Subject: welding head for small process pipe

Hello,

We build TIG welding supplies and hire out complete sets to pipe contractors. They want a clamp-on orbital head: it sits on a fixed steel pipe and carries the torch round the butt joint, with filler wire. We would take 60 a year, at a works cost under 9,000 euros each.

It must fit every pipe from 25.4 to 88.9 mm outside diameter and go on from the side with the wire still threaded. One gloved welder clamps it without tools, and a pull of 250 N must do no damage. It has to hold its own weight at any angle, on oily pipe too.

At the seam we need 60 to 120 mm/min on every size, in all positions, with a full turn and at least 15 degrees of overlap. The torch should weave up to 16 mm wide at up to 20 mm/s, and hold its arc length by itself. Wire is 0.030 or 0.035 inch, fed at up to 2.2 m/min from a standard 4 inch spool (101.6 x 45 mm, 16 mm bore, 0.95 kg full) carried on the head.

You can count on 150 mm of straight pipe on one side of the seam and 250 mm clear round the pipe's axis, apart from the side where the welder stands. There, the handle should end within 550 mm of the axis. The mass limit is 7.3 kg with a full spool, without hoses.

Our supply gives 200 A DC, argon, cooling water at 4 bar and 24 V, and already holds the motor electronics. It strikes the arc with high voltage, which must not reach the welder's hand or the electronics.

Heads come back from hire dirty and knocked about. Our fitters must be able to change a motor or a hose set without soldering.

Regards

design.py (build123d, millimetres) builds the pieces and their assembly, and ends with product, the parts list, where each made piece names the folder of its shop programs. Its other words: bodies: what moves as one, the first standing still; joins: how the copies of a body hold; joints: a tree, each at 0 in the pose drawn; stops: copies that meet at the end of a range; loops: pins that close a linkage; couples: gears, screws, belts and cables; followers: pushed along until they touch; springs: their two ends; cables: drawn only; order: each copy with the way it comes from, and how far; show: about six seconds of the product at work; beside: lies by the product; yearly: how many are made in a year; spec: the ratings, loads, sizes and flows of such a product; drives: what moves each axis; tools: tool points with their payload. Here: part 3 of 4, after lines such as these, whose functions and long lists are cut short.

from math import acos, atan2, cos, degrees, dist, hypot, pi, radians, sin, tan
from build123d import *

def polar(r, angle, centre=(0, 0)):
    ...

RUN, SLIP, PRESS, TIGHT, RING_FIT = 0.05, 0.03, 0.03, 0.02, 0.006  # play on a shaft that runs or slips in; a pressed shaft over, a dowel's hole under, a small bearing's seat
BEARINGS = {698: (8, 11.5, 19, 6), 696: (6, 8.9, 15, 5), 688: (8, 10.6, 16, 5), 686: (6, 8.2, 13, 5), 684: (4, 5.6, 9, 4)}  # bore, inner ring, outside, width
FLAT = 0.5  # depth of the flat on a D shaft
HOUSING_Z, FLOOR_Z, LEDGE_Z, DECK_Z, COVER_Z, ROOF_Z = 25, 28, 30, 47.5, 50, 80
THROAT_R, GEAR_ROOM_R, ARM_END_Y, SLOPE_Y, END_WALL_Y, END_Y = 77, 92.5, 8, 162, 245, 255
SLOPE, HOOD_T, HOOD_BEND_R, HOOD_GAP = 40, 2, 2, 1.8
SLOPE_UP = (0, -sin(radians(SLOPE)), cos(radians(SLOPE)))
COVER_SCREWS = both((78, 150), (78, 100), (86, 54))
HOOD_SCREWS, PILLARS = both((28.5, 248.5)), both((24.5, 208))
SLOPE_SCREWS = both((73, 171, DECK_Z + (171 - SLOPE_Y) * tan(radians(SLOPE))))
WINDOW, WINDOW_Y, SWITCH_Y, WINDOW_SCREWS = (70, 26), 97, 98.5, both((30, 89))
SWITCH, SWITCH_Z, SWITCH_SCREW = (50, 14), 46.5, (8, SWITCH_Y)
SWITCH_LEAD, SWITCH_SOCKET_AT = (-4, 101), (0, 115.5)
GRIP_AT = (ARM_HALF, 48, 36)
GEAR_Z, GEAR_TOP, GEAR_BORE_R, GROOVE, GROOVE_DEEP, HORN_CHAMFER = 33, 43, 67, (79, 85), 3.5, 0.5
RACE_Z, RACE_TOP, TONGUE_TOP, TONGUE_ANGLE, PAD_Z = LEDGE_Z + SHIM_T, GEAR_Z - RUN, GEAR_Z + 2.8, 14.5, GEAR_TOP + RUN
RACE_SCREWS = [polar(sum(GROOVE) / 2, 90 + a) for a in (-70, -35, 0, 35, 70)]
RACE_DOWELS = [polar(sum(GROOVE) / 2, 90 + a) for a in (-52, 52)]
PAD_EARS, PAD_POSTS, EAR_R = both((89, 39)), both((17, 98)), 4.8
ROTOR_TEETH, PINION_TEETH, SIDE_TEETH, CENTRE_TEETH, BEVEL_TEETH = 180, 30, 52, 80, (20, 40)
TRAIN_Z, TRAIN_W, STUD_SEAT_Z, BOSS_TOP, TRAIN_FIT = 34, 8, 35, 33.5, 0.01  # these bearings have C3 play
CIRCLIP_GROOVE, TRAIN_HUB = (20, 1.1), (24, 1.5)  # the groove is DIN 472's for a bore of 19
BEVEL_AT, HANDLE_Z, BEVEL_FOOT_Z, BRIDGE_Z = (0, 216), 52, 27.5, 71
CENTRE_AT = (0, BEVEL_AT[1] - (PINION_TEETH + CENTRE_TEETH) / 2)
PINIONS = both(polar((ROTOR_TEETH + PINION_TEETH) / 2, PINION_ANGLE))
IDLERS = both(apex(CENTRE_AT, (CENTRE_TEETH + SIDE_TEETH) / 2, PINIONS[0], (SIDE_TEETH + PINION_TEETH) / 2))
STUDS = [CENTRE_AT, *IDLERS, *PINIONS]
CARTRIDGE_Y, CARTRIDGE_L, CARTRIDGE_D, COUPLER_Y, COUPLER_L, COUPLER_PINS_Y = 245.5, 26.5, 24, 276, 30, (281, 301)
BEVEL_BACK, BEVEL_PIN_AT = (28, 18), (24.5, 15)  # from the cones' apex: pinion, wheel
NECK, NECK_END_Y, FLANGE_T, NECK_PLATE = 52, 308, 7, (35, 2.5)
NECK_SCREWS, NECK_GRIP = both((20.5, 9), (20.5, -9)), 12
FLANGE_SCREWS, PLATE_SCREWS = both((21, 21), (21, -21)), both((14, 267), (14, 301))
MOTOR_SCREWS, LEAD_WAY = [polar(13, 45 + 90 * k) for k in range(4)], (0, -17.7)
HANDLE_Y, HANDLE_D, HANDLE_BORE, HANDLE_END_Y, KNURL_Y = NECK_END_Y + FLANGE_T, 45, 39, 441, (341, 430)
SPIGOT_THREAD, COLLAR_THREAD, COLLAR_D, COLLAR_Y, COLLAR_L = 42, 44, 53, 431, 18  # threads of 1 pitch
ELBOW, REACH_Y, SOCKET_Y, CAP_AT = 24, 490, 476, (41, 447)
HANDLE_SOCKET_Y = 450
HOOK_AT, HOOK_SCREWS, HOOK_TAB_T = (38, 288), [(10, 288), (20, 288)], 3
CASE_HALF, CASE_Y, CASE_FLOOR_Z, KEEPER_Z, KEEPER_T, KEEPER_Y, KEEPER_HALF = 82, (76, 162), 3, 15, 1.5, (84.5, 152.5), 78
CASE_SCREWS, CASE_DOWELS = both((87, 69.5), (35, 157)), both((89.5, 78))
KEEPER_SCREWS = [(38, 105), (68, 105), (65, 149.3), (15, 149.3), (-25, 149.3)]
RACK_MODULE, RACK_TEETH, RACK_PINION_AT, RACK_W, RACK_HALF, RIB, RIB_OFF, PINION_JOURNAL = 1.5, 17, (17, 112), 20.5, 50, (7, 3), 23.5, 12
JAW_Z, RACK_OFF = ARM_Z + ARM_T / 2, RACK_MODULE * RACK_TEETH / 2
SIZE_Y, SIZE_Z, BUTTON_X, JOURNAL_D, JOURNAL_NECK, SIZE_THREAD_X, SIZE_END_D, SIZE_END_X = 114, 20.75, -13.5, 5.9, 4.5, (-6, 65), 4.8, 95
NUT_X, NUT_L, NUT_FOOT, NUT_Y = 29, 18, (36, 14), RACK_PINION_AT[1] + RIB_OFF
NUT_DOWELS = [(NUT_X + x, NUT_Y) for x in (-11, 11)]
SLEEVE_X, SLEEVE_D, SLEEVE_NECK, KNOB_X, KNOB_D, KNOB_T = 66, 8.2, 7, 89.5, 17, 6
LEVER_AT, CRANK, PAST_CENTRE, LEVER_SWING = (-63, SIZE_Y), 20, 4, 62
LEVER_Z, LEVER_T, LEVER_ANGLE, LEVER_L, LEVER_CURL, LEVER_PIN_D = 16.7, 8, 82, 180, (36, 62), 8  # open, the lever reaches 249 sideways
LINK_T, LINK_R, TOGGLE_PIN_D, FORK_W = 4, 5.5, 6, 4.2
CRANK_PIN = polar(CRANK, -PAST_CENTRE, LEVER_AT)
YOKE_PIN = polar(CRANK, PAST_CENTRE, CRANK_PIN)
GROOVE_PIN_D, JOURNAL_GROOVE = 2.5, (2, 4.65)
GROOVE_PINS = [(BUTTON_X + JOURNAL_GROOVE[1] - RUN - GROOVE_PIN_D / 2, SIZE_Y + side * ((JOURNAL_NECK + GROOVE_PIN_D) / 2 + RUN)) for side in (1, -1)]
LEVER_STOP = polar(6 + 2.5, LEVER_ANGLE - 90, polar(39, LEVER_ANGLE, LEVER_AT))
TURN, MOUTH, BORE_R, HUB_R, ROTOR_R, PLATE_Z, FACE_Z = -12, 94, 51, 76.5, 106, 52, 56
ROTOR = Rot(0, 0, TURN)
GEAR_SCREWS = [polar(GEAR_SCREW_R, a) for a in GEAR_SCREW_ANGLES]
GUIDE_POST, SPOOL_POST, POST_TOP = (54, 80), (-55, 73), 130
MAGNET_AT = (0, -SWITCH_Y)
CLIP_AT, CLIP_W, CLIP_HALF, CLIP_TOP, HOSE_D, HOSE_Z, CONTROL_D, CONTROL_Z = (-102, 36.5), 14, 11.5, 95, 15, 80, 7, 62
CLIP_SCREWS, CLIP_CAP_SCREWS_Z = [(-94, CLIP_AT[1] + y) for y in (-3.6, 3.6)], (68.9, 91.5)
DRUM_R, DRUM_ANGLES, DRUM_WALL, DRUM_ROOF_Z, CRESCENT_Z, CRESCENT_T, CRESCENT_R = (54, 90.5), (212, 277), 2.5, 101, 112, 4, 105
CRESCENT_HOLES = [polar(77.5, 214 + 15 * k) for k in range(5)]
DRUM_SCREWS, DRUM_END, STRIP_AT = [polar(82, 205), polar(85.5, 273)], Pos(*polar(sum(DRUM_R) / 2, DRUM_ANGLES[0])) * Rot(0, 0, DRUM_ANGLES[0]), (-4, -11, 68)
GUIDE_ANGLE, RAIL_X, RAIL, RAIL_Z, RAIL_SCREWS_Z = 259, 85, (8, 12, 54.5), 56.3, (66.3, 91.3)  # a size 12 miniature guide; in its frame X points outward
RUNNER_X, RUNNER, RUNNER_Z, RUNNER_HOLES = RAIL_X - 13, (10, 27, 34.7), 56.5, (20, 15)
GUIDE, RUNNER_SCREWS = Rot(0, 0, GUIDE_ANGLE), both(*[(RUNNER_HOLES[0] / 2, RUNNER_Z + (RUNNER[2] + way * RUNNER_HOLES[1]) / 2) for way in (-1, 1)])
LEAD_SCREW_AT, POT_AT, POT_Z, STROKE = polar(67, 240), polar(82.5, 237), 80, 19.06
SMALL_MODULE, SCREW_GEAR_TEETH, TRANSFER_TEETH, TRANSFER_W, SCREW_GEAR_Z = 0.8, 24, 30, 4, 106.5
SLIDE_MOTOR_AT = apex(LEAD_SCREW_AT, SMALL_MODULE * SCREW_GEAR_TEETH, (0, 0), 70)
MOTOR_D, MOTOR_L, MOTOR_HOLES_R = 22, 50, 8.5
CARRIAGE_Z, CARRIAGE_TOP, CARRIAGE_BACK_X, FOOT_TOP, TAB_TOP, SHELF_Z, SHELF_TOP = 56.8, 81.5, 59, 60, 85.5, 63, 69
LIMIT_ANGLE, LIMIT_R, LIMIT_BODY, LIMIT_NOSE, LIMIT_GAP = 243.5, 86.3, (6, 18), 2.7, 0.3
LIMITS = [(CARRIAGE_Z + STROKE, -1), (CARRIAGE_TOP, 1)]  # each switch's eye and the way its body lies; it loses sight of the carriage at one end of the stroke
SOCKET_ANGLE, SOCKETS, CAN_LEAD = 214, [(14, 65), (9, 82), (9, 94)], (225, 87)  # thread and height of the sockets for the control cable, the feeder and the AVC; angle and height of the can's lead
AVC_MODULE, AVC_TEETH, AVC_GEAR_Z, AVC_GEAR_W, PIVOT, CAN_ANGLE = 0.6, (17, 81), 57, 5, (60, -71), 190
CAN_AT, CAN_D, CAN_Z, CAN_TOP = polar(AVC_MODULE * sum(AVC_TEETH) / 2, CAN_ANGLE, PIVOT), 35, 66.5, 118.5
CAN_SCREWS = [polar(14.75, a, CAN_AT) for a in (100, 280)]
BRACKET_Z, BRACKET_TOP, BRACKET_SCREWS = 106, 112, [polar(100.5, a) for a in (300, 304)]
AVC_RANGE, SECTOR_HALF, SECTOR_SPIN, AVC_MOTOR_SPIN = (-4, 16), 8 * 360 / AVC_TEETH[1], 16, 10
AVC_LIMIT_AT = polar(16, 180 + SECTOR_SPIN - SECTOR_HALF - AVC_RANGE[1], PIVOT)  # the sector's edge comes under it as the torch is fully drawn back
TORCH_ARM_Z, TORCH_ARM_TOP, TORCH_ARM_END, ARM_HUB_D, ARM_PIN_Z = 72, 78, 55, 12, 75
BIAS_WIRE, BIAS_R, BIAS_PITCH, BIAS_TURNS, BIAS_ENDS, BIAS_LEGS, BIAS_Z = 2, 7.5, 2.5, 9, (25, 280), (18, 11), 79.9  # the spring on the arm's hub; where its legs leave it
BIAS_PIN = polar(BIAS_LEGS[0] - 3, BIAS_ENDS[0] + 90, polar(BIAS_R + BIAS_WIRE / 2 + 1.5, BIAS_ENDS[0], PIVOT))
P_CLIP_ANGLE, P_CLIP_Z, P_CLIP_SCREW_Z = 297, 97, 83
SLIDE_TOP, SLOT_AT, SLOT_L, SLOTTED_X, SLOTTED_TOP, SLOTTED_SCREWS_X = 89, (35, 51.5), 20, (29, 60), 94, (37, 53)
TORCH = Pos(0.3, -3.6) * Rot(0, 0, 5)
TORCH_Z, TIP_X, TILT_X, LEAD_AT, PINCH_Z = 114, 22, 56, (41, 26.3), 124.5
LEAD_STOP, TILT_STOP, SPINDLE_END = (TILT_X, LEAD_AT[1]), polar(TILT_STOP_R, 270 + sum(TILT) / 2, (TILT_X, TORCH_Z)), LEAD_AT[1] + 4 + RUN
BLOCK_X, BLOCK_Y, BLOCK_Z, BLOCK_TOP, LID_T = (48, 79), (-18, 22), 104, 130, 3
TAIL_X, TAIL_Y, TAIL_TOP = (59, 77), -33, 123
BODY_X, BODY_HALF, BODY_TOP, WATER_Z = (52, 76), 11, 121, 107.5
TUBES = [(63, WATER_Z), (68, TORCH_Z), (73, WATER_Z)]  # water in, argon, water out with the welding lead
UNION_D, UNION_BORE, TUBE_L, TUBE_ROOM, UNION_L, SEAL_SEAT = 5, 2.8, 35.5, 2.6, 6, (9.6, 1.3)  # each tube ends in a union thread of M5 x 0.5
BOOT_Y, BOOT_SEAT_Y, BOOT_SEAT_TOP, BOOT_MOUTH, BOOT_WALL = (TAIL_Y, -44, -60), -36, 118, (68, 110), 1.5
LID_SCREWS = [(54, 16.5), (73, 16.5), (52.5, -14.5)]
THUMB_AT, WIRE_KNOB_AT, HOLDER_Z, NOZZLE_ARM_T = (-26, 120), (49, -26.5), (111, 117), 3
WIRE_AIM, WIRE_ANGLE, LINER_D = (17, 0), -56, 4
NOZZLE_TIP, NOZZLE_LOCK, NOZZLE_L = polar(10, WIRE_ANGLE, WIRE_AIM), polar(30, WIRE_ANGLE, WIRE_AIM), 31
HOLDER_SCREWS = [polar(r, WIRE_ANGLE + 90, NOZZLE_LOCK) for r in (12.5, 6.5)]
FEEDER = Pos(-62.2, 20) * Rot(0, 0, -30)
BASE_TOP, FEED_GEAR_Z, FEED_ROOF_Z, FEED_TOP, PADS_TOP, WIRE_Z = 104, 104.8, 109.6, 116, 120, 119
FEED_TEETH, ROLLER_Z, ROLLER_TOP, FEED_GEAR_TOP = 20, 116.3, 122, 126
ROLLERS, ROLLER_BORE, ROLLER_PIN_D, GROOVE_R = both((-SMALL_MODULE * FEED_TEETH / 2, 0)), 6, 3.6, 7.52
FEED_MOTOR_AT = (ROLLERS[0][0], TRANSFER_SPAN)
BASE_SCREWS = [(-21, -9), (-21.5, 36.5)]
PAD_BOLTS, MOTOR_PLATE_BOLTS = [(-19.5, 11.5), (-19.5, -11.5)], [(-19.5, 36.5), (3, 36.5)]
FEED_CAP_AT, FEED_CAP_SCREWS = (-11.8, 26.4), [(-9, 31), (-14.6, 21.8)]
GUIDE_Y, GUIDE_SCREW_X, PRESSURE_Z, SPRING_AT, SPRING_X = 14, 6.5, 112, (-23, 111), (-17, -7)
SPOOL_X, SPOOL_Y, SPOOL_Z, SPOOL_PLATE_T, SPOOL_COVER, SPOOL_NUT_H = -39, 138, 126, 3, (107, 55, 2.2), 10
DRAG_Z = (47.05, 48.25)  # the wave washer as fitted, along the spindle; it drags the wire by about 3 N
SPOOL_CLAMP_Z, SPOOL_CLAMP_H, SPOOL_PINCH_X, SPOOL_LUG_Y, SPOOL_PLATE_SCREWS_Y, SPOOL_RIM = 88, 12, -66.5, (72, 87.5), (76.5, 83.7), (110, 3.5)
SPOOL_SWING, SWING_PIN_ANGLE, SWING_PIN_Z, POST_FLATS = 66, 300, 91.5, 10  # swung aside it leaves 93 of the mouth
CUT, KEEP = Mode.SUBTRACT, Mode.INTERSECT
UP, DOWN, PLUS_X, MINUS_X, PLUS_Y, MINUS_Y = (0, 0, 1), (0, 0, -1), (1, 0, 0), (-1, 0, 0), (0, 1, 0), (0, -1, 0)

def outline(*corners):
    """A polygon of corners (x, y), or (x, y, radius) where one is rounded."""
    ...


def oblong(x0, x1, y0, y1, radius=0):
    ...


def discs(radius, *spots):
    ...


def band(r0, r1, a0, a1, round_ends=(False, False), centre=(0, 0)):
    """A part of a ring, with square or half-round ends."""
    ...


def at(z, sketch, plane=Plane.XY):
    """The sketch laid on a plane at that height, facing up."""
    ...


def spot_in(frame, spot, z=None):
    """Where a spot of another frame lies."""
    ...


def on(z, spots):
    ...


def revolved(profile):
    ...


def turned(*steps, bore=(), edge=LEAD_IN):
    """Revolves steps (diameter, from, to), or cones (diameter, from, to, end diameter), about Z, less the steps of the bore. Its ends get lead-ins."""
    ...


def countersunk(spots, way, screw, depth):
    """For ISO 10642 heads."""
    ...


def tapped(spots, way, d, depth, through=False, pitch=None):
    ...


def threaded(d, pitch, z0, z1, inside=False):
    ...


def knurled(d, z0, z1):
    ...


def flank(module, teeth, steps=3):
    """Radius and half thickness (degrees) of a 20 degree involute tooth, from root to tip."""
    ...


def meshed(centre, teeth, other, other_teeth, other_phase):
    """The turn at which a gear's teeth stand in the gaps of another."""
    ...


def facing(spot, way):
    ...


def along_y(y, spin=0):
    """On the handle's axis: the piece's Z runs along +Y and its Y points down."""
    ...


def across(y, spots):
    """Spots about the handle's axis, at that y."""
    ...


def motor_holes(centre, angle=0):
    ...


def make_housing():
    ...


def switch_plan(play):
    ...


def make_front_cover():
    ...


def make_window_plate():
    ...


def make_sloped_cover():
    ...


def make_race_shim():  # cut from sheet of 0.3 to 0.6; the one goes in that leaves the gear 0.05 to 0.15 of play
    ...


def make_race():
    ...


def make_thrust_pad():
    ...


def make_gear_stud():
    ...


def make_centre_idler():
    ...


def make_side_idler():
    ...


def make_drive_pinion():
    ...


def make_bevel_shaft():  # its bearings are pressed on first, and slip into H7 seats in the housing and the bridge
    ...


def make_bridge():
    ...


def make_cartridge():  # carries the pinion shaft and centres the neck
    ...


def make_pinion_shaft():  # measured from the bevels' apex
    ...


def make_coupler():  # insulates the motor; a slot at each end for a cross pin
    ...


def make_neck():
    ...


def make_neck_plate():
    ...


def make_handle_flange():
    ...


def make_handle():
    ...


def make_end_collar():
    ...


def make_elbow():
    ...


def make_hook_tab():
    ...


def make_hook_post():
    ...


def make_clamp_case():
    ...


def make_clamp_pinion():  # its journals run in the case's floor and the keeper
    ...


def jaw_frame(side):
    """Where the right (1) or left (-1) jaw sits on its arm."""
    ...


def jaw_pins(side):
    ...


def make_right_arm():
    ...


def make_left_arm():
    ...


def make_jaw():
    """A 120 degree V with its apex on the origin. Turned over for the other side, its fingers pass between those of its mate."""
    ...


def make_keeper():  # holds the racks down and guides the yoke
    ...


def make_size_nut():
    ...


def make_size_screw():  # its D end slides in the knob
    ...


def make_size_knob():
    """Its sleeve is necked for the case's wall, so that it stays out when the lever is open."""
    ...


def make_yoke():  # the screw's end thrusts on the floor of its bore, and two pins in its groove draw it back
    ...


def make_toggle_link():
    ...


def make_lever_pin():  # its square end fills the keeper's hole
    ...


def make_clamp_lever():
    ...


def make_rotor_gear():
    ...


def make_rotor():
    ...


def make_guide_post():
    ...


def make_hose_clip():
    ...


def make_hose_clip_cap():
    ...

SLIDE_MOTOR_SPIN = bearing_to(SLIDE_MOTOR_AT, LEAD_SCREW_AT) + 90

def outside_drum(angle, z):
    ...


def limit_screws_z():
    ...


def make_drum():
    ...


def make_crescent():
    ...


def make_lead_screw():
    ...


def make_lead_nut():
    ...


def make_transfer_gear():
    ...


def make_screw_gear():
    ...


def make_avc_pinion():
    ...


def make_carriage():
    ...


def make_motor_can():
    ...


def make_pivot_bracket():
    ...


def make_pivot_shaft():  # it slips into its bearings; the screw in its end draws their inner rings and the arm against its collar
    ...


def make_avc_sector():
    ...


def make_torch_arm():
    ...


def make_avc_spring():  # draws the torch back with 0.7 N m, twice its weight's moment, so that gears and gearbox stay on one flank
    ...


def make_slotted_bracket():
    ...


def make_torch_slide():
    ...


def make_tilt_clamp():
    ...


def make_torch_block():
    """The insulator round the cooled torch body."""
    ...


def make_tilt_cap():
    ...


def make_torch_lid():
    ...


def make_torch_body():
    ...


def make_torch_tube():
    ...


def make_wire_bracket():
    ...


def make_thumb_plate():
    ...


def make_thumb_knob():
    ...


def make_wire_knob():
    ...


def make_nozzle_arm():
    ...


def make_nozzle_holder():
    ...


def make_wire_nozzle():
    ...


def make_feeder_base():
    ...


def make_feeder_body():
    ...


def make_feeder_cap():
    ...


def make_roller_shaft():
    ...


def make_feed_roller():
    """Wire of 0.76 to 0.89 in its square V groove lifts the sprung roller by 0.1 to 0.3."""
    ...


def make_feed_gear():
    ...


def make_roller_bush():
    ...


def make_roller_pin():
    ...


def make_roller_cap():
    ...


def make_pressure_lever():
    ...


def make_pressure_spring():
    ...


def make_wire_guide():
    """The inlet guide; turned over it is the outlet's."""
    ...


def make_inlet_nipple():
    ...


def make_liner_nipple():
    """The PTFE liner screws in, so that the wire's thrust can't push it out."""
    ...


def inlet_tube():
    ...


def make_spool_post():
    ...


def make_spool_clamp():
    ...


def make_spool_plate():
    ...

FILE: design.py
def make_spool_spindle():  # the nut draws the cover in by 0.3 and locks on its shoulder
    width = SPOOL_COVER[1]
    with BuildPart() as spindle:
        turned((24, 0, 2), (15.8, 2, width - 0.3), (6.4, width - 0.3, width + 1.7), (8, width + 1.7, width + SPOOL_NUT_H))
        threaded(8, 1.25, width + 1.7, width + SPOOL_NUT_H)
        tapped([(0, 0, 0)], UP, 4, 11)
    return spindle.part


def make_spool_cover():
    """Its Y points up: the wire's slot lies on top, and a window beside it shows what is left."""
    d, width, wall = SPOOL_COVER
    with BuildPart() as cover:
        extrude(discs(d / 2), width)
        extrude(at(width - SPOOL_RIM[1], discs(SPOOL_RIM[0] / 2)), SPOOL_RIM[1])
        fillet(cover.edges().sort_by(Axis.Z)[-1], 1)
        extrude(discs(d / 2 - wall), width - 2.5, mode=CUT)
        extrude(at(DRAG_Z[1], discs(15)), width - 2.5 - DRAG_Z[1])  # bears on the drag washer
        extrude(discs(8.1), width, mode=CUT)
        extrude(at(d / 2 - 8, oblong(10, width - SPOOL_RIM[1], -4, 4, 1.5), Plane((0, 0, 0), UP, (*polar(1, 82), 0))), 10, mode=CUT)
        extrude(at(d / 2 - 8, outline((width - SPOOL_RIM[1], -9), (width - SPOOL_RIM[1], 9), (width - 19, 9, 8.9), (width - 19, -9, 8.9)), Plane((0, 0, 0), UP, (*polar(1, 138), 0))), 10, mode=CUT)
    return cover.part


def make_spool_nut():
    with BuildPart() as nut:
        turned((28, 0, SPOOL_NUT_H), bore=[(8, 0, SPOOL_NUT_H)], edge=0.8)
        threaded(8, 1.25, 0, SPOOL_NUT_H, inside=True)
        knurled(28, 0.8, SPOOL_NUT_H - 0.8)
    return nut.part


# ---------------------------------------------------------------- Bought parts
def screw(head, d, length):
    """ISO 4762 cap, ISO 7380 button, ISO 10642 countersunk or ISO 4026 set screw, pointing down."""
    r, tip = d / 2, [(d / 2, 0.12 * d - length), (0.38 * d, -length), (0, -length)]
    top, rim = {"cap": (d, {2: 1.9, 2.5: 2.25, 3: 2.75, 4: 3.5}.get(d)), "button": (0.55 * d, 0.95 * d), "sunk": (0, 1.12 * d), "set": (0, r)}[head]
    crown = {"cap": [(rim, top), (rim, 0), (r, 0)], "button": [(0.4 * d, top), (0.86 * d, 0.22 * d), (rim, 0), (r, 0)], "sunk": [(rim, 0), (r, r - rim)], "set": [(r, 0)]}[head]
    with BuildPart() as part:
        add(revolved([(0, top), *crown, *tip]))
        with BuildSketch(Plane.XY.offset(top)):
            RegularPolygon((0.4 if head == "cap" else 0.3 if head != "set" else 0.25) * d, 6, major_radius=False)
        extrude(amount=-0.4 * d, mode=CUT)
    return part.part


def rod(*steps, bore=0):
    """A plain round part of steps (diameter, from, to)."""
    points = [p for d, z0, z1, *cone in steps for p in ((d / 2, z0), ((cone or [d])[0] / 2, z1))]
    return Part([revolved([(bore / 2, steps[0][1]), *[p for k, p in enumerate(points) if p != points[k - 1]], (bore / 2, steps[-1][2])])])


def dowel(d, length):
    return rod((0.8 * d, 0, 0.1 * d, d), (d, 0.1 * d, length - 0.1 * d), (d, length - 0.1 * d, length, 0.8 * d))


def circlip():
    """DIN 472, 19 x 1, as it lies in its groove."""
    lugs = [polar(7.6, a) for a in (-27, 27)]
    return extrude(band(7.9, CIRCLIP_GROOVE[0] / 2, 27, 333) + discs(2.1, *lugs) - discs(1, *lugs), 1)


def lead_plug():
    """A keyed crimp plug of 1.25 pitch, as it stands in a socket's mouth."""
    return extrude(at(-4, lead_plug_plan()), 7)


def lead_plug_plan(grip=0):
    x, y = 2 - grip, 1.3 - grip
    return outline((-x, -y), (x, -y), (x, y - 0.8), (x - 0.8, y), (-x, y))


def lead_socket(*spots):
    """A block of sockets for these plugs, its mouth on z = 0."""
    xs, ys = zip(*spots)
    block = extrude(oblong(min(xs) - 2.7, max(xs) + 2.7, min(ys) - 2, max(ys) + 2), -6)
    return block - [extrude(Pos(*spot) * lead_plug_plan(TIGHT), -4) for spot in spots]


def inner_ring(size):
    bore, ring, _, width = BEARINGS[size]
    return rod((ring, 0, width), bore=bore)


def outer_ring(size):
    _, ring, outside, width = BEARINGS[size]
    return rod((outside, 0, width), bore=ring + 0.2)


def gearmotor(d, length, pilot, shaft, thread, spots, rear=0):
    """The case of a gearmotor, its face on z = 0 and its shaft pointing up; rear is the diameter of a longer tachometer."""
    with BuildPart() as case:
        add(rod(*([(rear, -length, 22 - length), (d - 2, 22 - length, -45), (d, -45, 0)] if rear else [(d, -length, 0)]), (pilot, 0, 1.5)))
        extrude(at(-8, discs(shaft / 2 + RUN)), 10, mode=CUT)
        extrude(at(-2 * thread - 1, discs(thread / 2, *spots)), 10, mode=CUT)
    return case.part


def small_motor():
    return gearmotor(MOTOR_D, MOTOR_L, 10 - SLIP, 4, 2, motor_holes((0, 0)))


def small_motor_shaft():
    return rod((4, -7.95, 10)) - Pos(2 - FLAT + 2, 0, 8) * Box(4, 6, 10)


def rotation_motor_shaft():
    """Ordered with a reamed cross hole; the pin is bonded in, so that no press loads the gearbox."""
    return rod((6, -7.95, 17.5)) - Pos(0, 0, HANDLE_Y - COUPLER_PINS_Y[1]) * Rot(90, 0, 0) * Cylinder((3 + SLIP) / 2, 10)


def bevel(which, bore, hub, pin):
    """One of a stock module 1 bevel pair, ordered with its cross hole; its cone's apex is on the origin."""
    teeth, mate, back = BEVEL_TEETH[which], BEVEL_TEETH[1 - which], BEVEL_BACK[which]
    cone, slant = atan2(teeth, mate), hypot(teeth, mate) / 2
    heel = lambda rise, scale=1: (scale * (teeth / 2 + rise * cos(cone)), scale * (mate / 2 - rise * sin(cone)))
    spur, toe = teeth / cos(cone), 1 - 6 / slant
    rows = [(heel(r - spur / 2), 0.94 * a / cos(cone)) for r, a in flank(1, spur)[-3:]]
    rows[0] = (heel(-1.25), rows[0][1])
    points = [polar(r / h, 360 * k / teeth + way * a) for k in range(teeth) for way in (-1, 1) for (r, h), a in rows[::-way]]
    sections = [Wire.make_polygon([(x * h, y * h, h) for x, y in points]) for h in (heel(1.5, toe)[1], heel(-2)[1])]
    root = heel(-1.3)
    with BuildPart() as gear:
        add(Solid.make_loft(sections, ruled=True) & revolved([(0, heel(-1.3, toe)[1]), heel(-1.3, toe), heel(1.2, toe), heel(1.2), root, (0, root[1])]))
        add(revolved([(0, root[1]), root, (root[0], root[1] + 1.5), (hub / 2, root[1] + 1.5), (hub / 2, back), (0, back)]))
        if not which:
            extrude(at(back, discs(4.4)), CARTRIDGE_Y - BEVEL_AT[1] - back)
        extrude(discs(bore / 2), 40, mode=CUT)
        extrude(discs(6.2) if which else discs(bore / 2), 8, mode=CUT)
        extrude(at(-20, discs(pin / 2, (0, BEVEL_PIN_AT[which])), Plane.YZ), 40, mode=CUT)
    return gear.part


def home_switch():
    with BuildPart() as switch:
        extrude(at(SWITCH_Z, switch_plan(0)), COVER_Z - 0.2 - SWITCH_Z)
        countersunk(on(COVER_Z - 0.2, [SWITCH_SCREW]), DOWN, 3, COVER_Z - 0.2 - SWITCH_Z)
    return switch.part


def side_grip():
    with BuildPart() as grip:
        add(rod((17, 0, 62, 21), (21, 62, 80)))
        fillet(grip.edges().sort_by(Axis.Z)[-1], 4)
        extrude(discs(3), -10)
    return grip.part


def lead_bush():
    return rod((4.2, -3.3, 0), (5.5, 0, 0.8), bore=2.2)


def connector():
    shell = rod((16, -5, 0), (23, 0, 3), (26, 3, 7), (27.5, 7, 14), (22, 14, 18), (24, 18, 22), (28, 22, 33), (25, 33, 35))
    flutes = [Pos(*polar(16, 30 * k), 27.5) * Cylinder(2.8, 12) for k in range(12)] + [Pos(*polar(14, 12 * k), 10.5) * Cylinder(0.7, 7.5) for k in range(30)]
    return shell - flutes - Pos(0, 0, 35) * Cylinder(10.5, 16) + [Pos(*polar(6, 360 * k / 7), 30) * Cylinder(0.8, 6) for k in range(7)]


def keyed(d, length):
    """The nose of a round plug, with the flat that keys it."""
    return extrude(discs(d / 2) - oblong(0.4 * d, d, -d, d), -length)


def panel_socket(d):
    return rod((d, -0.7 * d, 0), (d + 2, 0, 1.5)) - Pos(0, 0, 1.5) * keyed(0.7 * d - TIGHT, 0.6 * d)


def elbow_plug(d, way):
    """Its cable leaves along X, or with way -1 against it."""
    return Pos(0, 0, 1.5) * (keyed(0.7 * d, 0.6 * d) + rod((d, 0, d)) + facing((0, 0, 0.55 * d), (way, 0, 0)) * rod((0.8 * d, 0, 1.3 * d), (0.8 * d, 1.3 * d, 1.8 * d, 0.6 * d)))


def rail_plan(play=0):
    high, wide = RAIL[:2]
    return oblong(RAIL_X - high - play, RAIL_X, -wide / 2 - play, wide / 2 + play) - discs(1 - play, *[(RAIL_X - 5.5, way * wide / 2) for way in (-1, 1)])


def guide_rail():
    return extrude(at(RAIL_Z, rail_plan()), RAIL[2]) - [facing((RAIL_X, 0, z), MINUS_X) * rod((4, 0, 6)) for z in RAIL_SCREWS_Z]


def guide_block():
    block = extrude(at(RUNNER_Z, oblong(RUNNER_X, RUNNER_X + RUNNER[0], -RUNNER[1] / 2, RUNNER[1] / 2, 0.5) - rail_plan(SLIP)), RUNNER[2])
    return block - [facing((RUNNER_X, y, z), PLUS_X) * rod((3, 0, 3.5)) for y, z in RUNNER_SCREWS]


def stroke_switch():
    """Its eye is on z = 0 and looks along -X; its back lies on x = 0."""
    side, length = LIMIT_BODY
    return extrude(at(-LIMIT_NOSE, oblong(-side, 0, -side / 2, side / 2)), length) - facing((0, 0, length / 2), MINUS_X) * rod((2, 0, 4.5))


def p_clip():
    """Lined with rubber and closed on the bundle; its tab lies on x = 0, with its hole on the origin."""
    centre = (HOSE_D / 2 + 1.6, P_CLIP_Z - P_CLIP_SCREW_Z)
    section = discs(HOSE_D / 2 + 1.6, centre) + oblong(0, 1.6, -5.5, centre[1]) - discs(HOSE_D / 2, centre)
    return extrude(at(-6, section, Plane.XZ), 12) - facing((0, 0, 0), PLUS_X) * rod((4.3, -1, 3))


def hose_end():
    """A swivel nut on a barbed stem, with the hose and its conductor crimped under a ferrule; the nut draws a cone into the tube."""
    return extrude(at(-UNION_L, outline(*[polar(3.5 / cos(pi / 6), 60 * k) for k in range(6)]) - discs(UNION_D / 2)), UNION_L + 1) + rod((UNION_D + 1, 0, 1), (6.6, 1, 6), bore=UNION_BORE)


def torch_boot():
    (x0, x1), z0, (x, z), radius = TAIL_X, BLOCK_Z - LID_T, BOOT_MOUTH, HOSE_D / 2 - 0.7

    def shell(wall):
        seat_plan, mouth_plan = oblong(x0 - wall, x1 + wall, z0 - wall, BOOT_SEAT_TOP + wall, wall + 0.1), oblong(x - radius - wall, x + radius + wall, z - radius - wall, z + radius + wall, radius + wall - 0.3)
        return loft([at(-y, plan, Plane.XZ) for y, plan in zip(BOOT_Y, (seat_plan, seat_plan, mouth_plan))], ruled=True)

    return shell(BOOT_WALL) - shell(-0.05)


def connector_cap():
    return rod((27, 0, 9), (27, 9, 10, 25), (6, 10, 12)) - Cylinder(11.5, 14)


def collet():
    """Its slit jaws close on the tungsten as the back cap pushes them into the lens; their cone is not drawn."""
    return rod((3.9, 59, 69.5), bore=2.36) - Pos(0, 0, 62) * Box(5, 0.5, 8)


def gas_lens():
    lens = rod((22, 38, 47.5), (12, 47.5, BODY_X[0] + RUN), (8, BODY_X[0] + RUN, 59), bore=2.45)
    return lens - [Pos(*polar(2.6, 45 + 90 * k), 50) * Cylinder(0.55, 30) for k in range(4)]


# ---------------------------------------------------------------- Places
def spun(spot, z=0, angle=0):
    return Pos(*spot, z) * Rot(0, 0, angle)


def screws(head, d, length, spots, way=UP, frame=Location()):
    """Screws whose heads bear on those spots and look that way."""
    part = screw(head, d, length)
    return [frame * facing(spot, way) * part for spot in spots]


def standing(part, spots, frame=Location()):
    return [frame * Pos(*spot) * part for spot in spots]


def crossing(frame, d, length):
    """A cross pin along the frame's X, centred on it."""
    return frame * Rot(0, 90, 0) * Pos(0, 0, -length / 2) * dowel(d, length)


PINION_SPINS = [meshed(spot, PINION_TEETH, (0, 0), ROTOR_TEETH, TURN) for spot in PINIONS]
IDLER_SPINS = [meshed(IDLERS[k], SIDE_TEETH, PINIONS[k], PINION_TEETH, PINION_SPINS[k]) for k in (0, 1)]
CENTRE_SPIN = meshed(CENTRE_AT, CENTRE_TEETH, IDLERS[0], SIDE_TEETH, IDLER_SPINS[0])
BEVEL_SPIN = meshed(BEVEL_AT, PINION_TEETH, CENTRE_AT, CENTRE_TEETH, CENTRE_SPIN)
INPUT_SPIN = 270 - 2 * (BEVEL_SPIN - 90) + 180 / BEVEL_TEETH[0]
SLIDE_GEAR_SPIN = meshed(SLIDE_MOTOR_AT, SCREW_GEAR_TEETH, LEAD_SCREW_AT, SCREW_GEAR_TEETH, 0)
AVC_GEAR_SPIN = meshed(CAN_AT, AVC_TEETH[0], PIVOT, AVC_TEETH[1], SECTOR_SPIN)
FEED_GEAR_SPIN = meshed(FEED_MOTOR_AT, TRANSFER_TEETH, ROLLERS[0], TRANSFER_TEETH, 0)
ROLLER_SPINS = [0, meshed(ROLLERS[1], FEED_TEETH, ROLLERS[0], FEED_TEETH, 0)]
TUBE_END_Y = 4 - BODY_HALF + RUN - TUBE_L
SIZE_AXIS, SWITCH_SOCKET = Plane((0, SIZE_Y, SIZE_Z), UP, PLUS_X), spun(SWITCH_SOCKET_AT, LEDGE_Z + 6)
ELECTRODE = TORCH * Pos(0, 0, TORCH_Z) * Rot(0, 90, 0)
HOLDER = TORCH * spun(NOZZLE_LOCK, TORCH_Z, WIRE_ANGLE)
SPOOL = ROTOR * Plane((SPOOL_X, SPOOL_Y, SPOOL_Z), MINUS_Y, MINUS_X).location
CARTRIDGE_BEARINGS_Y = (CARTRIDGE_Y, CARTRIDGE_Y + CARTRIDGE_L - 5)
SCREW_BEARINGS = [(*LEAD_SCREW_AT, FACE_Z - 4), (*LEAD_SCREW_AT, DRUM_ROOF_Z)]
PIVOT_BEARINGS = [(*PIVOT, SHELF_Z), (*PIVOT, BRACKET_TOP - 5)]
ROLLER_BEARINGS = [(*ROLLERS[0], BASE_TOP - 5), (*ROLLERS[0], FEED_ROOF_Z)]
SPOOL_CLAMP_MID = SPOOL_CLAMP_Z + SPOOL_CLAMP_H / 2

SOCKET_FRAMES = [Plane(outside_drum(SOCKET_ANGLE, z), (*polar(1, SOCKET_ANGLE - 90), 0), (*polar(1, SOCKET_ANGLE), 0)).location for _, z in SOCKETS]
STRIP, STRIP_SPOTS = DRUM_END * Plane(Vector(STRIP_AT) + (0, 6, 0), PLUS_X, PLUS_Y).location, [(0, 3.6 * k - 5.4) for k in range(4)]
BIAS, P_CLIP = spun(PIVOT, BIAS_Z, BIAS_ENDS[0]), spun(polar(CRESCENT_R, P_CLIP_ANGLE), P_CLIP_SCREW_Z, P_CLIP_ANGLE)
HANDLE_SOCKET = along_y(HANDLE_SOCKET_Y) * Rot(0, 180, 0)

if __name__ == "__main__":
    stud, side_idler, drive_pinion, jaw, screw_gear = make_gear_stud(), make_side_idler(), make_drive_pinion(), make_jaw(), make_screw_gear()
    torch_tube, feed_roller, feed_gear, wire_guide = make_torch_tube(), make_feed_roller(), make_feed_gear(), make_wire_guide()
    union, stroke_limit, small_socket, plug = hose_end(), stroke_switch(), panel_socket(SOCKETS[1][0]), lead_plug()
    assembly = Compound(children=[
        Location() * make_housing(),  # Housing-1
        facing(across(END_WALL_Y, [LEAD_WAY])[0], MINUS_Y) * lead_bush(),  # Lead bush-1
        Location() * make_race_shim(),  # Race shim-1
        Location() * make_race(),  # Race-1
        *standing(dowel(3, 10), on(HOUSING_Z + 0.3, RACE_DOWELS)),  # Race dowel
        *screws("sunk", 3, 10, on(HOUSING_Z, RACE_SCREWS), DOWN),  # Race screw
        *standing(stud, on(HOUSING_Z + 0.5, STUDS)),  # Gear stud
        *standing(inner_ring(698), on(STUD_SEAT_Z, STUDS) + [(*BEVEL_AT, BEVEL_FOOT_Z)]),  # Gear bearing inner
        *standing(outer_ring(698), on(STUD_SEAT_Z, STUDS) + [(*BEVEL_AT, BEVEL_FOOT_Z)]),  # Gear bearing outer
        *standing(circlip(), on(STUD_SEAT_Z + BEARINGS[698][3] + RUN, STUDS)),  # Gear circlip
        spun(CENTRE_AT, TRAIN_Z, CENTRE_SPIN) * make_centre_idler(),  # Centre idler-1
        *[spun(spot, TRAIN_Z, spin) * side_idler for spot, spin in zip(IDLERS, IDLER_SPINS)],  # Side idler
        *[spun(spot, TRAIN_Z, spin) * drive_pinion for spot, spin in zip(PINIONS, PINION_SPINS)],  # Drive pinion
        spun(BEVEL_AT, 0, BEVEL_SPIN) * make_bevel_shaft(),  # Bevel shaft-1
        spun(BEVEL_AT, HANDLE_Z, BEVEL_SPIN) * bevel(1, 10, 22, 3),  # Bevel wheel-1
        crossing(spun(BEVEL_AT, HANDLE_Z + BEVEL_PIN_AT[1], BEVEL_SPIN), 3, 20),  # Bevel wheel pin-1
        spun(BEVEL_AT, BRIDGE_Z) * inner_ring(688),  # Bridge bearing inner-1
        spun(BEVEL_AT, BRIDGE_Z) * outer_ring(688),  # Bridge bearing outer-1
        Location() * make_bridge(),  # Bridge-1
        along_y(CARTRIDGE_Y) * make_cartridge(),  # Cartridge-1
        *[along_y(y) * inner_ring(696) for y in CARTRIDGE_BEARINGS_Y],  # Cartridge bearing inner
        *[along_y(y) * outer_ring(696) for y in CARTRIDGE_BEARINGS_Y],  # Cartridge bearing outer
        along_y(BEVEL_AT[1], INPUT_SPIN) * make_pinion_shaft(),  # Pinion shaft-1
        along_y(BEVEL_AT[1], INPUT_SPIN) * bevel(0, 6, 16, 2),  # Bevel pinion-1
        crossing(along_y(BEVEL_AT[1] + BEVEL_PIN_AT[0], INPUT_SPIN), 2, 14),  # Bevel pinion pin-1
        *[crossing(along_y(y, INPUT_SPIN + 90 * k), 3, 18) for k, y in enumerate(COUPLER_PINS_Y)],  # Coupler pin
        along_y(COUPLER_Y, INPUT_SPIN) * make_coupler(),  # Coupler-1
        Location() * make_thrust_pad(),  # Thrust pad-1
        *screws("sunk", 3, 12, on(DECK_Z, PAD_EARS)),  # Pad ear screw
        *screws("sunk", 3, 10, on(SWITCH_Z, PAD_POSTS)),  # Pad post screw
        facing((*SWITCH_LEAD, PAD_Z), DOWN) * lead_bush(),  # Lead bush-3
        SWITCH_SOCKET * (lead_socket((0, 0)) + extrude(at(-6, oblong(-10, 10, -4, 4)), 0.8)),  # Switch socket-1
        SWITCH_SOCKET * plug,  # Lead plug-1
        Location() * make_front_cover(),  # Front cover-1
        Location() * make_window_plate(),  # Window plate-1
        Location() * home_switch(),  # Home switch-1
        *screws("sunk", 3, 6, on(COVER_Z, WINDOW_SCREWS) + on(COVER_Z - 0.2, [SWITCH_SCREW])),  # Pad screw
        *screws("sunk", 3, 8, on(COVER_Z, COVER_SCREWS)),  # Cover screw
        Location() * make_sloped_cover(),  # Sloped cover-1
        *screws("button", 3, 8, on(ROOF_Z + HOOD_T, HOOD_SCREWS)),  # Roof screw
        *screws("button", 3, 20, on(ROOF_Z + HOOD_T, PILLARS)),  # Bridge screw
        *screws("button", 3, 6, [Vector(spot) + Vector(SLOPE_UP) * HOOD_T for spot in SLOPE_SCREWS], SLOPE_UP),  # Slope screw
        facing(GRIP_AT, PLUS_X) * side_grip(),  # Side grip-1
        Location() * make_neck(),  # Neck-1
        *screws("cap", 4, 20, across(END_Y + NECK_GRIP, NECK_SCREWS), PLUS_Y),  # Neck screw
        Location() * make_neck_plate(),  # Neck plate-1
        *screws("sunk", 3, 10, on(HANDLE_Z + NECK / 2, PLATE_SCREWS)),  # Neck plate screw
        along_y(NECK_END_Y) * make_handle_flange(),  # Handle flange-1
        *screws("cap", 4, 16, across(HANDLE_Y, FLANGE_SCREWS), PLUS_Y),  # Flange screw
        along_y(HANDLE_Y) * Rot(0, 180, 0) * gearmotor(32, 118, 16 - SLIP, 6, 3, MOTOR_SCREWS, rear=29),  # Rotation motor-1
        along_y(HANDLE_Y, INPUT_SPIN) * Rot(0, 180, 0) * rotation_motor_shaft(),  # Rotation motor shaft-1
        *screws("sunk", 3, 12, across(NECK_END_Y, MOTOR_SCREWS), MINUS_Y),  # Rotation motor screw
        along_y(HANDLE_Y) * make_handle(),  # Handle-1
        along_y(HANDLE_END_Y) * make_elbow(),  # Elbow-1
        along_y(COLLAR_Y) * make_end_collar(),  # End collar-1
        facing((ELBOW / 2, SOCKET_Y, HANDLE_Z), PLUS_X) * connector(),  # Connector-1
        HANDLE_SOCKET * (rod((12.9, -8, 0)) - keyed(8 - TIGHT, 6)),  # Handle socket-1
        HANDLE_SOCKET * (rod((10, 0, 6)) + keyed(8, 6)),  # Handle plug-1
        Pos(*CAP_AT) * connector_cap(),  # Connector cap-1
        Location() * make_hook_tab(),  # Hook tab-1
        *screws("button", 3, 10, on(HANDLE_Z - NECK / 2 - HOOK_TAB_T, HOOK_SCREWS), DOWN),  # Hook tab screw
        Pos(*HOOK_AT, HANDLE_Z - NECK / 2) * make_hook_post(),  # Hook post-1
        *screws("button", 4, 10, on(HANDLE_Z - NECK / 2 - HOOK_TAB_T, [HOOK_AT]), DOWN),  # Hook post screw
        Location() * make_clamp_case(),  # Clamp case-1
        *screws("sunk", 4, 30, on(0, CASE_SCREWS), DOWN),  # Case screw
        *standing(dowel(5, 14), on(HOUSING_Z - 8, CASE_DOWELS)),  # Case dowel
        spun(RACK_PINION_AT, 0, 90) * make_clamp_pinion(),  # Clamp pinion-1
        Location() * make_right_arm(),  # Right arm-1
        Location() * make_left_arm(),  # Left arm-1
        *[jaw_frame(side) * jaw for side in (1, -1)],  # Jaw
        *standing(dowel(4, 20), on(JAW_Z - 10, jaw_pins(1) + jaw_pins(-1))),  # Jaw pin
        Location() * make_keeper(),  # Keeper-1
        *screws("button", 3, 6, on(KEEPER_Z + KEEPER_T, KEEPER_SCREWS)),  # Keeper screw
        Location() * make_size_nut(),  # Size nut-1
        *standing(dowel(6, 18), on(HOUSING_Z - 18.3, NUT_DOWELS)),  # Size nut dowel
        *screws("sunk", 5, 16, [(NUT_X, NUT_Y, HOUSING_Z - 0.1)]),  # Size nut screw
        SIZE_AXIS.offset(BUTTON_X).location * make_size_screw(),  # Size screw-1
        SIZE_AXIS.offset(SLEEVE_X).location * make_size_knob(),  # Size knob-1
        Location() * make_yoke(),  # Yoke-1
        *standing(dowel(GROOVE_PIN_D, 8), on(LEVER_Z, GROOVE_PINS)),  # Yoke pin
        spun(CRANK_PIN, SIZE_Z - LINK_T / 2, PAST_CENTRE) * make_toggle_link(),  # Toggle link-1
        *standing(rod((5.4, 0, 0.3, TOGGLE_PIN_D), (TOGGLE_PIN_D, 0.3, 7.7), (TOGGLE_PIN_D, 7.7, 8, 5.4)), on(LEVER_Z, [CRANK_PIN, YOKE_PIN])),  # Toggle pin
        Location() * make_clamp_lever(),  # Clamp lever-1
        spun(LEVER_AT) * make_lever_pin(),  # Lever pin-1
        spun(LEVER_STOP, KEEPER_Z - 8) * dowel(5, 16),  # Lever stop-1
        ROTOR * make_rotor_gear(),  # Rotor gear-1
        Location() * make_rotor(),  # Rotor-1
        *screws("sunk", 4, 16, on(GEAR_Z, GEAR_SCREWS), DOWN, ROTOR),  # Rotor gear screw
        ROTOR * spun(MAGNET_AT, PLATE_Z) * rod((6, 0, 2)),  # Home magnet-1
        ROTOR * spun(GUIDE_POST, FACE_Z) * make_guide_post(),  # Guide post-1
        ROTOR * spun(SPOOL_POST, FACE_Z) * make_spool_post(),  # Spool post-1
        *screws("sunk", 4, 12, on(PLATE_Z, DRUM_SCREWS + [spot_in(FEEDER, s) for s in BASE_SCREWS] + [spot_in(ROTOR, s) for s in (GUIDE_POST, SPOOL_POST)]), DOWN),  # Rotor screw
        Location() * make_hose_clip(),  # Hose clip-1
        facing((CLIP_AT[0], CLIP_AT[1] + CLIP_W / 2, HOSE_Z), PLUS_Y) * rod((HOSE_D + 2.6, -CLIP_W, 0), (HOSE_D + 4, 0, 1), bore=HOSE_D),  # Hose bush-1
        facing((CLIP_AT[0], CLIP_AT[1] + CLIP_W / 2, CONTROL_Z), PLUS_Y) * rod((CONTROL_D + 2, -CLIP_W, 0), (CONTROL_D + 3.5, 0, 1), bore=CONTROL_D),  # Cable bush-1
        Location() * make_hose_clip_cap(),  # Hose clip cap-1
        *screws("sunk", 3, 20, [(CLIP_AT[0] - CLIP_HALF, CLIP_AT[1], z) for z in CLIP_CAP_SCREWS_Z], MINUS_X),  # Clip cap screw
        *screws("sunk", 3, 10, on(PLATE_Z, CLIP_SCREWS), DOWN),  # Hose clip screw
        Location() * make_drum(),  # Drum-1
        Location() * make_crescent(),  # Crescent-1
        *screws("button", 3, 8, on(CRESCENT_Z + CRESCENT_T - 2.5, CRESCENT_HOLES[::4])),  # Crescent screw
        GUIDE * guide_rail(),  # Guide rail-1
        GUIDE * guide_block(),  # Guide block-1
        *screws("sunk", 4, 10, [(DRUM_R[1], 0, z) for z in RAIL_SCREWS_Z], PLUS_X, GUIDE),  # Rail screw
        *screws("cap", 3, 8, [(RUNNER_X - 5, y, z) for y, z in RUNNER_SCREWS], MINUS_X, GUIDE),  # Guide block screw
        spun(LEAD_SCREW_AT) * make_lead_screw(),  # Lead screw-1
        *standing(inner_ring(684), SCREW_BEARINGS),  # Screw bearing inner
        *standing(outer_ring(684), SCREW_BEARINGS),  # Screw bearing outer
        spun(LEAD_SCREW_AT, CARRIAGE_Z + 1) * make_lead_nut(),  # Lead nut-1
        spun(SLIDE_MOTOR_AT, DRUM_ROOF_Z, SLIDE_MOTOR_SPIN) * small_motor(),  # Oscillator motor-1
        spun(SLIDE_MOTOR_AT, DRUM_ROOF_Z, SLIDE_GEAR_SPIN) * small_motor_shaft(),  # Oscillator motor shaft-1
        *screws("sunk", 2, 8, on(DRUM_ROOF_Z + 5, motor_holes(SLIDE_MOTOR_AT, SLIDE_MOTOR_SPIN))),  # Oscillator motor screw
        spun(SLIDE_MOTOR_AT, SCREW_GEAR_Z, SLIDE_GEAR_SPIN) * screw_gear,  # Screw gear-1
        spun(LEAD_SCREW_AT, SCREW_GEAR_Z) * screw_gear,  # Screw gear-2
        spun(POT_AT) * (rod((8, POT_Z, DRUM_ROOF_Z), (6, DRUM_ROOF_Z, DRUM_ROOF_Z + 10)) - rod((2.6, POT_Z, DRUM_ROOF_Z + 7))),  # Potentiometer-1
        spun(POT_AT, FOOT_TOP) * rod((1.5, 0, 0.5, 2.5), (2.5, 0.5, 28)),  # Potentiometer rod-1
        *[spun(polar(LIMIT_R, LIMIT_ANGLE), z, LIMIT_ANGLE) * Rot(90 - 90 * way, 0, 0) * stroke_limit for z, way in LIMITS],  # Stroke switch
        *screws("sunk", 2, 8, [outside_drum(LIMIT_ANGLE, z) for z in limit_screws_z()], (*polar(1, LIMIT_ANGLE), 0)),  # Stroke switch screw
        spun(AVC_LIMIT_AT, SHELF_Z - 0.3) * rod((4, 0, 8)),  # Limit switch-1
        STRIP * lead_socket(*STRIP_SPOTS),  # Socket strip-1
        *standing(plug, on(0, STRIP_SPOTS), STRIP),  # Drum plug
        SOCKET_FRAMES[0] * panel_socket(SOCKETS[0][0]),  # Control socket-1
        SOCKET_FRAMES[0] * elbow_plug(SOCKETS[0][0], 1),  # Control plug-1
        *[frame * small_socket for frame in SOCKET_FRAMES[1:]],  # Motor socket
        SOCKET_FRAMES[1] * elbow_plug(SOCKETS[1][0], 1),  # Feeder plug-1
        SOCKET_FRAMES[2] * elbow_plug(SOCKETS[2][0], -1),  # AVC plug-1
        Location() * make_carriage(),  # Carriage-1
        P_CLIP * p_clip(),  # P-clip-1
        *screws("button", 4, 6, [(1.6, 0, 0)], PLUS_X, P_CLIP),  # P-clip screw
        spun(CAN_AT, CAN_Z, AVC_MOTOR_SPIN) * Rot(180, 0, 0) * small_motor(),  # AVC motor-1
        spun(CAN_AT, CAN_Z, AVC_GEAR_SPIN) * Rot(180, 0, 0) * small_motor_shaft(),  # AVC motor shaft-1
        spun(CAN_AT, CAN_Z) * make_motor_can(),  # Motor can-1
        *screws("sunk", 2, 8, on(SHELF_Z, motor_holes(CAN_AT, AVC_MOTOR_SPIN) + CAN_SCREWS), DOWN),  # AVC motor screw
        facing((*polar(CAN_D / 2, CAN_LEAD[0], CAN_AT), CAN_LEAD[1]), (*polar(1, CAN_LEAD[0]), 0)) * lead_bush(),  # Lead bush-2
        spun(CAN_AT, AVC_GEAR_Z, AVC_GEAR_SPIN) * make_avc_pinion(),  # AVC pinion-1
        spun(PIVOT, AVC_GEAR_Z, SECTOR_SPIN) * make_avc_sector(),  # AVC sector-1
        spun(PIVOT, 0, SECTOR_SPIN) * make_pivot_shaft(),  # Pivot shaft-1
        *standing(inner_ring(686), PIVOT_BEARINGS),  # Pivot bearing inner
        *standing(outer_ring(686), PIVOT_BEARINGS),  # Pivot bearing outer
        Location() * make_pivot_bracket(),  # Pivot bracket-1
        *screws("sunk", 2.5, 12, on(BRACKET_TOP, BRACKET_SCREWS)),  # Pivot bracket screw
        spun(PIVOT, BRACKET_TOP) * rod((7, 0, 0.5), bore=3.2),  # Washer-1
        *screws("button", 3, 6, on(BRACKET_TOP + 0.5, [PIVOT])),  # Pivot screw
        Location() * make_torch_arm(),  # Torch arm-1
        crossing(spun(PIVOT, ARM_PIN_Z), 2.5, 16),  # Arm pin-1
        spun(BIAS_PIN, TORCH_ARM_Z + 0.5) * dowel(3, 10),  # Spring pin-1
        BIAS * make_avc_spring(),  # AVC spring-1
        Location() * make_slotted_bracket(),  # Slotted bracket-1
        *screws("sunk", 3, 10, [(x, TORCH_ARM_END + 3, (TORCH_ARM_Z + TORCH_ARM_TOP) / 2) for x in SLOTTED_SCREWS_X], PLUS_Y),  # Slotted bracket screw
        Location() * make_torch_slide(),  # Torch slide-1
        *screws("cap", 3, 12, on(SLOTTED_TOP, [SLOT_AT])),  # Slide lock screw
        TORCH * make_tilt_clamp(),  # Tilt clamp-1
        *screws("cap", 4, 14, on(SLIDE_TOP + 6, [LEAD_AT]), UP, TORCH),  # Lead lock screw
        *screws("cap", 3, 16, [(TILT_X + 9, LEAD_AT[1], PINCH_Z)], PLUS_X, TORCH),  # Tilt lock screw
        TORCH * make_torch_block(),  # Torch block-1
        TORCH * spun(LEAD_STOP, SLIDE_TOP - 2) * dowel(2, 6),  # Stop pin-1
        TORCH * facing((TILT_STOP[0], BLOCK_Y[1] - 4, TILT_STOP[1]), PLUS_Y) * dowel(2, 6),  # Stop pin-2
        TORCH * facing((TILT_X, SPINDLE_END, TORCH_Z), PLUS_Y) * make_tilt_cap(),  # Tilt cap-1
        *screws("sunk", 3, 10, [(TILT_X, SPINDLE_END + 2.2, TORCH_Z)], PLUS_Y, TORCH),  # Tilt cap screw
        TORCH * make_torch_lid(),  # Torch lid-1
        *screws("sunk", 2.5, 8, on(BLOCK_Z - LID_T, LID_SCREWS), DOWN, TORCH),  # Torch lid screw
        TORCH * make_torch_body(),  # Torch body-1
        *[TORCH * facing((x, 4 - BODY_HALF + RUN, z), MINUS_Y) * torch_tube for x, z in TUBES],  # Torch tube
        *[TORCH * facing((x, TUBE_END_Y, z), MINUS_Y) * union for x, z in TUBES],  # Hose end
        TORCH * torch_boot(),  # Torch boot-1
        TORCH * facing((BODY_X[0] + RUN, 5, WATER_Z), PLUS_X) * rod((2.95, 0, 6)),  # Water plug-1
        ELECTRODE * gas_lens(),  # Gas lens-1
        ELECTRODE * rod((27, 33, 47.8), bore=22),  # Gas cup-1
        ELECTRODE * collet(),  # Collet-1
        ELECTRODE * rod((0.3, TIP_X, TIP_X + 5, 2.4), (2.4, TIP_X + 5, 69)),  # Tungsten-1
        ELECTRODE * rod((8, 69.5, BLOCK_X[1] + 0.3), (11, BLOCK_X[1] + 0.3, BLOCK_X[1] + 3)),  # Back cap-1
        ELECTRODE * Pos(0, 0, BODY_X[1] - RUN - SEAL_SEAT[1] / 2) * Torus(4.5, 0.5),  # Back cap seal-1
        TORCH * make_wire_bracket(),  # Wire bracket-1
        TORCH * make_thumb_plate(),  # Thumb plate-1
        TORCH * facing((TAIL_X[1] + 3, *THUMB_AT), PLUS_X) * make_thumb_knob(),  # Thumb knob-1
        *screws("cap", 3, 30, [(TAIL_X[1] + 9, *THUMB_AT)], PLUS_X, TORCH),  # Thumb screw
        TORCH * spun(WIRE_KNOB_AT, TAIL_TOP) * make_wire_knob(),  # Wire knob-1
        *screws("cap", 3, 10, on(TAIL_TOP + 4, [WIRE_KNOB_AT]), UP, TORCH),  # Wire knob screw
        TORCH * make_nozzle_arm(),  # Nozzle arm-1
        TORCH * make_nozzle_holder(),  # Nozzle holder-1
        *screws("cap", 2, 8, on(HOLDER_Z[1] + NOZZLE_ARM_T, HOLDER_SCREWS), UP, TORCH),  # Holder screw
        TORCH * spun(NOZZLE_TIP, TORCH_Z, WIRE_ANGLE) * Rot(0, 90, 0) * make_wire_nozzle(),  # Wire nozzle-1
        *screws("set", 3, 4, [(0, -6, 0)], MINUS_Y, HOLDER),  # Nozzle set screw
        FEEDER * make_feeder_base(),  # Feeder base-1
        FEEDER * spun(FEED_MOTOR_AT, DRUM_ROOF_Z) * small_motor(),  # Feed motor-1
        FEEDER * spun(FEED_MOTOR_AT, DRUM_ROOF_Z, FEED_GEAR_SPIN) * small_motor_shaft(),  # Feed motor shaft-1
        *screws("sunk", 2, 6, on(BASE_TOP, motor_holes(FEED_MOTOR_AT)), UP, FEEDER),  # Feed motor screw
        FEEDER * spun(FEED_MOTOR_AT, FEED_GEAR_Z, FEED_GEAR_SPIN) * make_transfer_gear(),  # Transfer gear-1
        FEEDER * spun(ROLLERS[0]) * make_roller_shaft(),  # Roller shaft-1
        *standing(inner_ring(686), ROLLER_BEARINGS, FEEDER),  # Roller bearing inner
        *standing(outer_ring(686), ROLLER_BEARINGS, FEEDER),  # Roller bearing outer
        FEEDER * make_feeder_body(),  # Feeder body-1
        *screws("sunk", 2.5, 25, on(PADS_TOP, PAD_BOLTS), UP, FEEDER),  # Feeder long screw
        *screws("sunk", 2.5, 20, on(FEED_TOP, MOTOR_PLATE_BOLTS), UP, FEEDER),  # Feeder screw
        FEEDER * make_feeder_cap(),  # Feeder cap-1
        *screws("sunk", 2, 6, on(FEED_TOP, FEED_CAP_SCREWS), UP, FEEDER),  # Feeder cap screw
        *[FEEDER * spun(spot, ROLLER_Z, spin) * feed_roller for spot, spin in zip(ROLLERS, ROLLER_SPINS)],  # Feed roller
        *[FEEDER * spun(spot, ROLLER_TOP, spin) * feed_gear for spot, spin in zip(ROLLERS, ROLLER_SPINS)],  # Feed gear
        FEEDER * spun(ROLLERS[1], 0, ROLLER_SPINS[1]) * make_roller_bush(),  # Roller bush-1
        FEEDER * spun(ROLLERS[1]) * make_roller_pin(),  # Roller pin-1
        *standing(make_roller_cap(), on(FEED_GEAR_TOP + 0.1, ROLLERS), FEEDER),  # Roller cap
        *screws("sunk", 2, 6, on(FEED_GEAR_TOP + 1.7, ROLLERS), UP, FEEDER),  # Roller screw
        FEEDER * make_pressure_lever(),  # Pressure lever-1
        FEEDER * facing((SPRING_X[0] + 0.5, *SPRING_AT), PLUS_X) * make_pressure_spring(),  # Pressure spring-1
        FEEDER * facing((SPRING_X[0], *SPRING_AT), PLUS_X) * rod((7, 0, 0.5), bore=3.2),  # Washer-2
        *screws("cap", 3, 35, [(SPRING_X[0], *SPRING_AT)], MINUS_X, FEEDER),  # Pressure screw
        *[FEEDER * Pos(0, 0, WIRE_Z) * Rot(turn, 0, 0) * wire_guide for turn in (0, 180)],  # Wire guide
        *screws("button", 2.5, 10, [(GUIDE_SCREW_X, side * GUIDE_Y, WIRE_Z + 3) for side in (1, -1)], UP, FEEDER),  # Guide screw
        FEEDER * facing((0, 18, WIRE_Z), PLUS_Y) * make_inlet_nipple(),  # Inlet nipple-1
        FEEDER * facing((0, -18, WIRE_Z), MINUS_Y) * make_liner_nipple(),  # Liner nipple-1
        FEEDER * inlet_tube(),  # Inlet tube-1
        ROTOR * make_spool_clamp(),  # Spool clamp-1
        ROTOR * facing((SPOOL_PINCH_X, SPOOL_POST[1] - 5, SPOOL_CLAMP_MID), MINUS_Y) * rod((3, -10, 0), (6, 0, 5), (12, 5, 7.2), (12, 7.2, 7.5, 11.4)),  # Spool clamp screw-1
        crossing(ROTOR * spun(polar(1.5, SWING_PIN_ANGLE, SPOOL_POST), SWING_PIN_Z, SWING_PIN_ANGLE), 3, 12),  # Swing pin-1
        ROTOR * spun(SPOOL_POST, SPOOL_CLAMP_Z + SPOOL_CLAMP_H + 0.1) * rod((12, 0, 1), bore=4.3),  # Post washer-1
        *screws("button", 4, 6, on(SPOOL_CLAMP_Z + SPOOL_CLAMP_H + 1.1, [SPOOL_POST]), UP, ROTOR),  # Post screw
        ROTOR * make_spool_plate(),  # Spool plate-1
        *screws("sunk", 3, 10, [(SPOOL_X + SPOOL_PLATE_T, y, SPOOL_CLAMP_MID) for y in SPOOL_PLATE_SCREWS_Y], PLUS_X, ROTOR),  # Spool plate screw
        SPOOL * make_spool_spindle(),  # Spool spindle-1
        *screws("sunk", 4, 12, [(0, 0, -SPOOL_PLATE_T)], DOWN, SPOOL),  # Spindle screw

        SPOOL * rod((101.6, 2.05, 4.5), (92, 4.5, 44.5), (101.6, 44.5, DRAG_Z[0]), bore=16),  # Wire spool-1
        SPOOL * rod((23.5, *DRAG_Z), bore=16.5),  # Drag washer-1
        SPOOL * make_spool_cover(),  # Spool cover-1
        SPOOL * Pos(0, 0, SPOOL_COVER[1]) * make_spool_nut(),  # Spool nut-1
    ])


# ---------------------------------------------------------------- The product
ALUMINIUM, STAINLESS, SHEET, STEEL, BRONZE, LAMINATE = "aluminium 6061-T6", "stainless steel 303", "stainless steel 304", "alloy steel 42CrMo4", "phosphor bronze", "phenolic laminate"
HARD = "bearing steel 100Cr6"
CLEAR_ANODISED, BLACK_ANODISED, BRIGHT, BLACK, GLASS_EPOXY = "aluminium", "#26221f anodised aluminium", "stainless steel", "blackened steel", "#9aa088 plastic"
MADE = {
    (ALUMINIUM, CLEAR_ANODISED): ["Housing", "Bridge", "Cartridge", "Handle flange", "Handle", "End collar", "Elbow", "Clamp case", "Rotor", "Crescent", "Hose clip", "Hose clip cap", "Pivot bracket",
                                  "Tilt clamp", "Feeder body", "Spool clamp", "Spool spindle", "Wire knob", "Thumb knob"],
    (ALUMINIUM, BLACK_ANODISED): ["Drum", "Carriage", "Torch arm", "Torch slide", "Spool nut"],
    (ALUMINIUM, "#8f867c anodised aluminium"): ["Motor can"],
    ("aluminium 5052-H32", CLEAR_ANODISED): ["Sloped cover", "Front cover"],
    ("aluminium 7075-T6", BLACK_ANODISED): ["Spool plate"],
    (SHEET, BRIGHT): ["Window plate", "Race shim", "Hook tab", "Nozzle arm", "Pressure spring", "Thumb plate"],
    (STAINLESS, BRIGHT): ["Gear stud", "Pinion shaft", "Hook post", "Size knob", "Guide post", "Lead screw", "Wire bracket", "Tilt cap", "Roller cap",
                          "Nozzle holder", "Roller shaft", "Roller pin", "Pressure lever", "Wire guide", "Inlet nipple", "Liner nipple", "Spool post", "Transfer gear", "Screw gear", "AVC pinion"],
    (STEEL, "nickel"): ["Right arm", "Left arm", "Clamp lever"],  # 42CrMo4 is bought quenched and tempered
    ("stainless steel 420", BRIGHT): ["Feed roller", "Feed gear", "Jaw"],
    (STEEL, BLACK): ["Centre idler", "Side idler", "Drive pinion", "Bevel shaft", "Rotor gear", "Clamp pinion", "AVC sector", "Toggle link", "Yoke", "Keeper", "Size screw", "Lever pin", "Pivot shaft"],
    ("stainless spring steel 301", BRIGHT): ["AVC spring"],
    (BRONZE, "bronze"): ["Race", "Thrust pad", "Size nut", "Lead nut", "Roller bush"],
    ("brass C360", "brass"): ["Slotted bracket", "Torch tube"],
    (BRONZE, "nickel"): ["Wire nozzle"],
    ("copper", "copper"): ["Torch body"],
    (LAMINATE, GLASS_EPOXY): ["Neck", "Neck plate", "Feeder base", "Coupler"],
    (LAMINATE, "#55464a plastic"): ["Torch block", "Torch lid"],
    (LAMINATE, "#7d5147 plastic"): ["Feeder cap"],
    ("PA12", "#3a3c42 plastic"): ["Spool cover"],
}
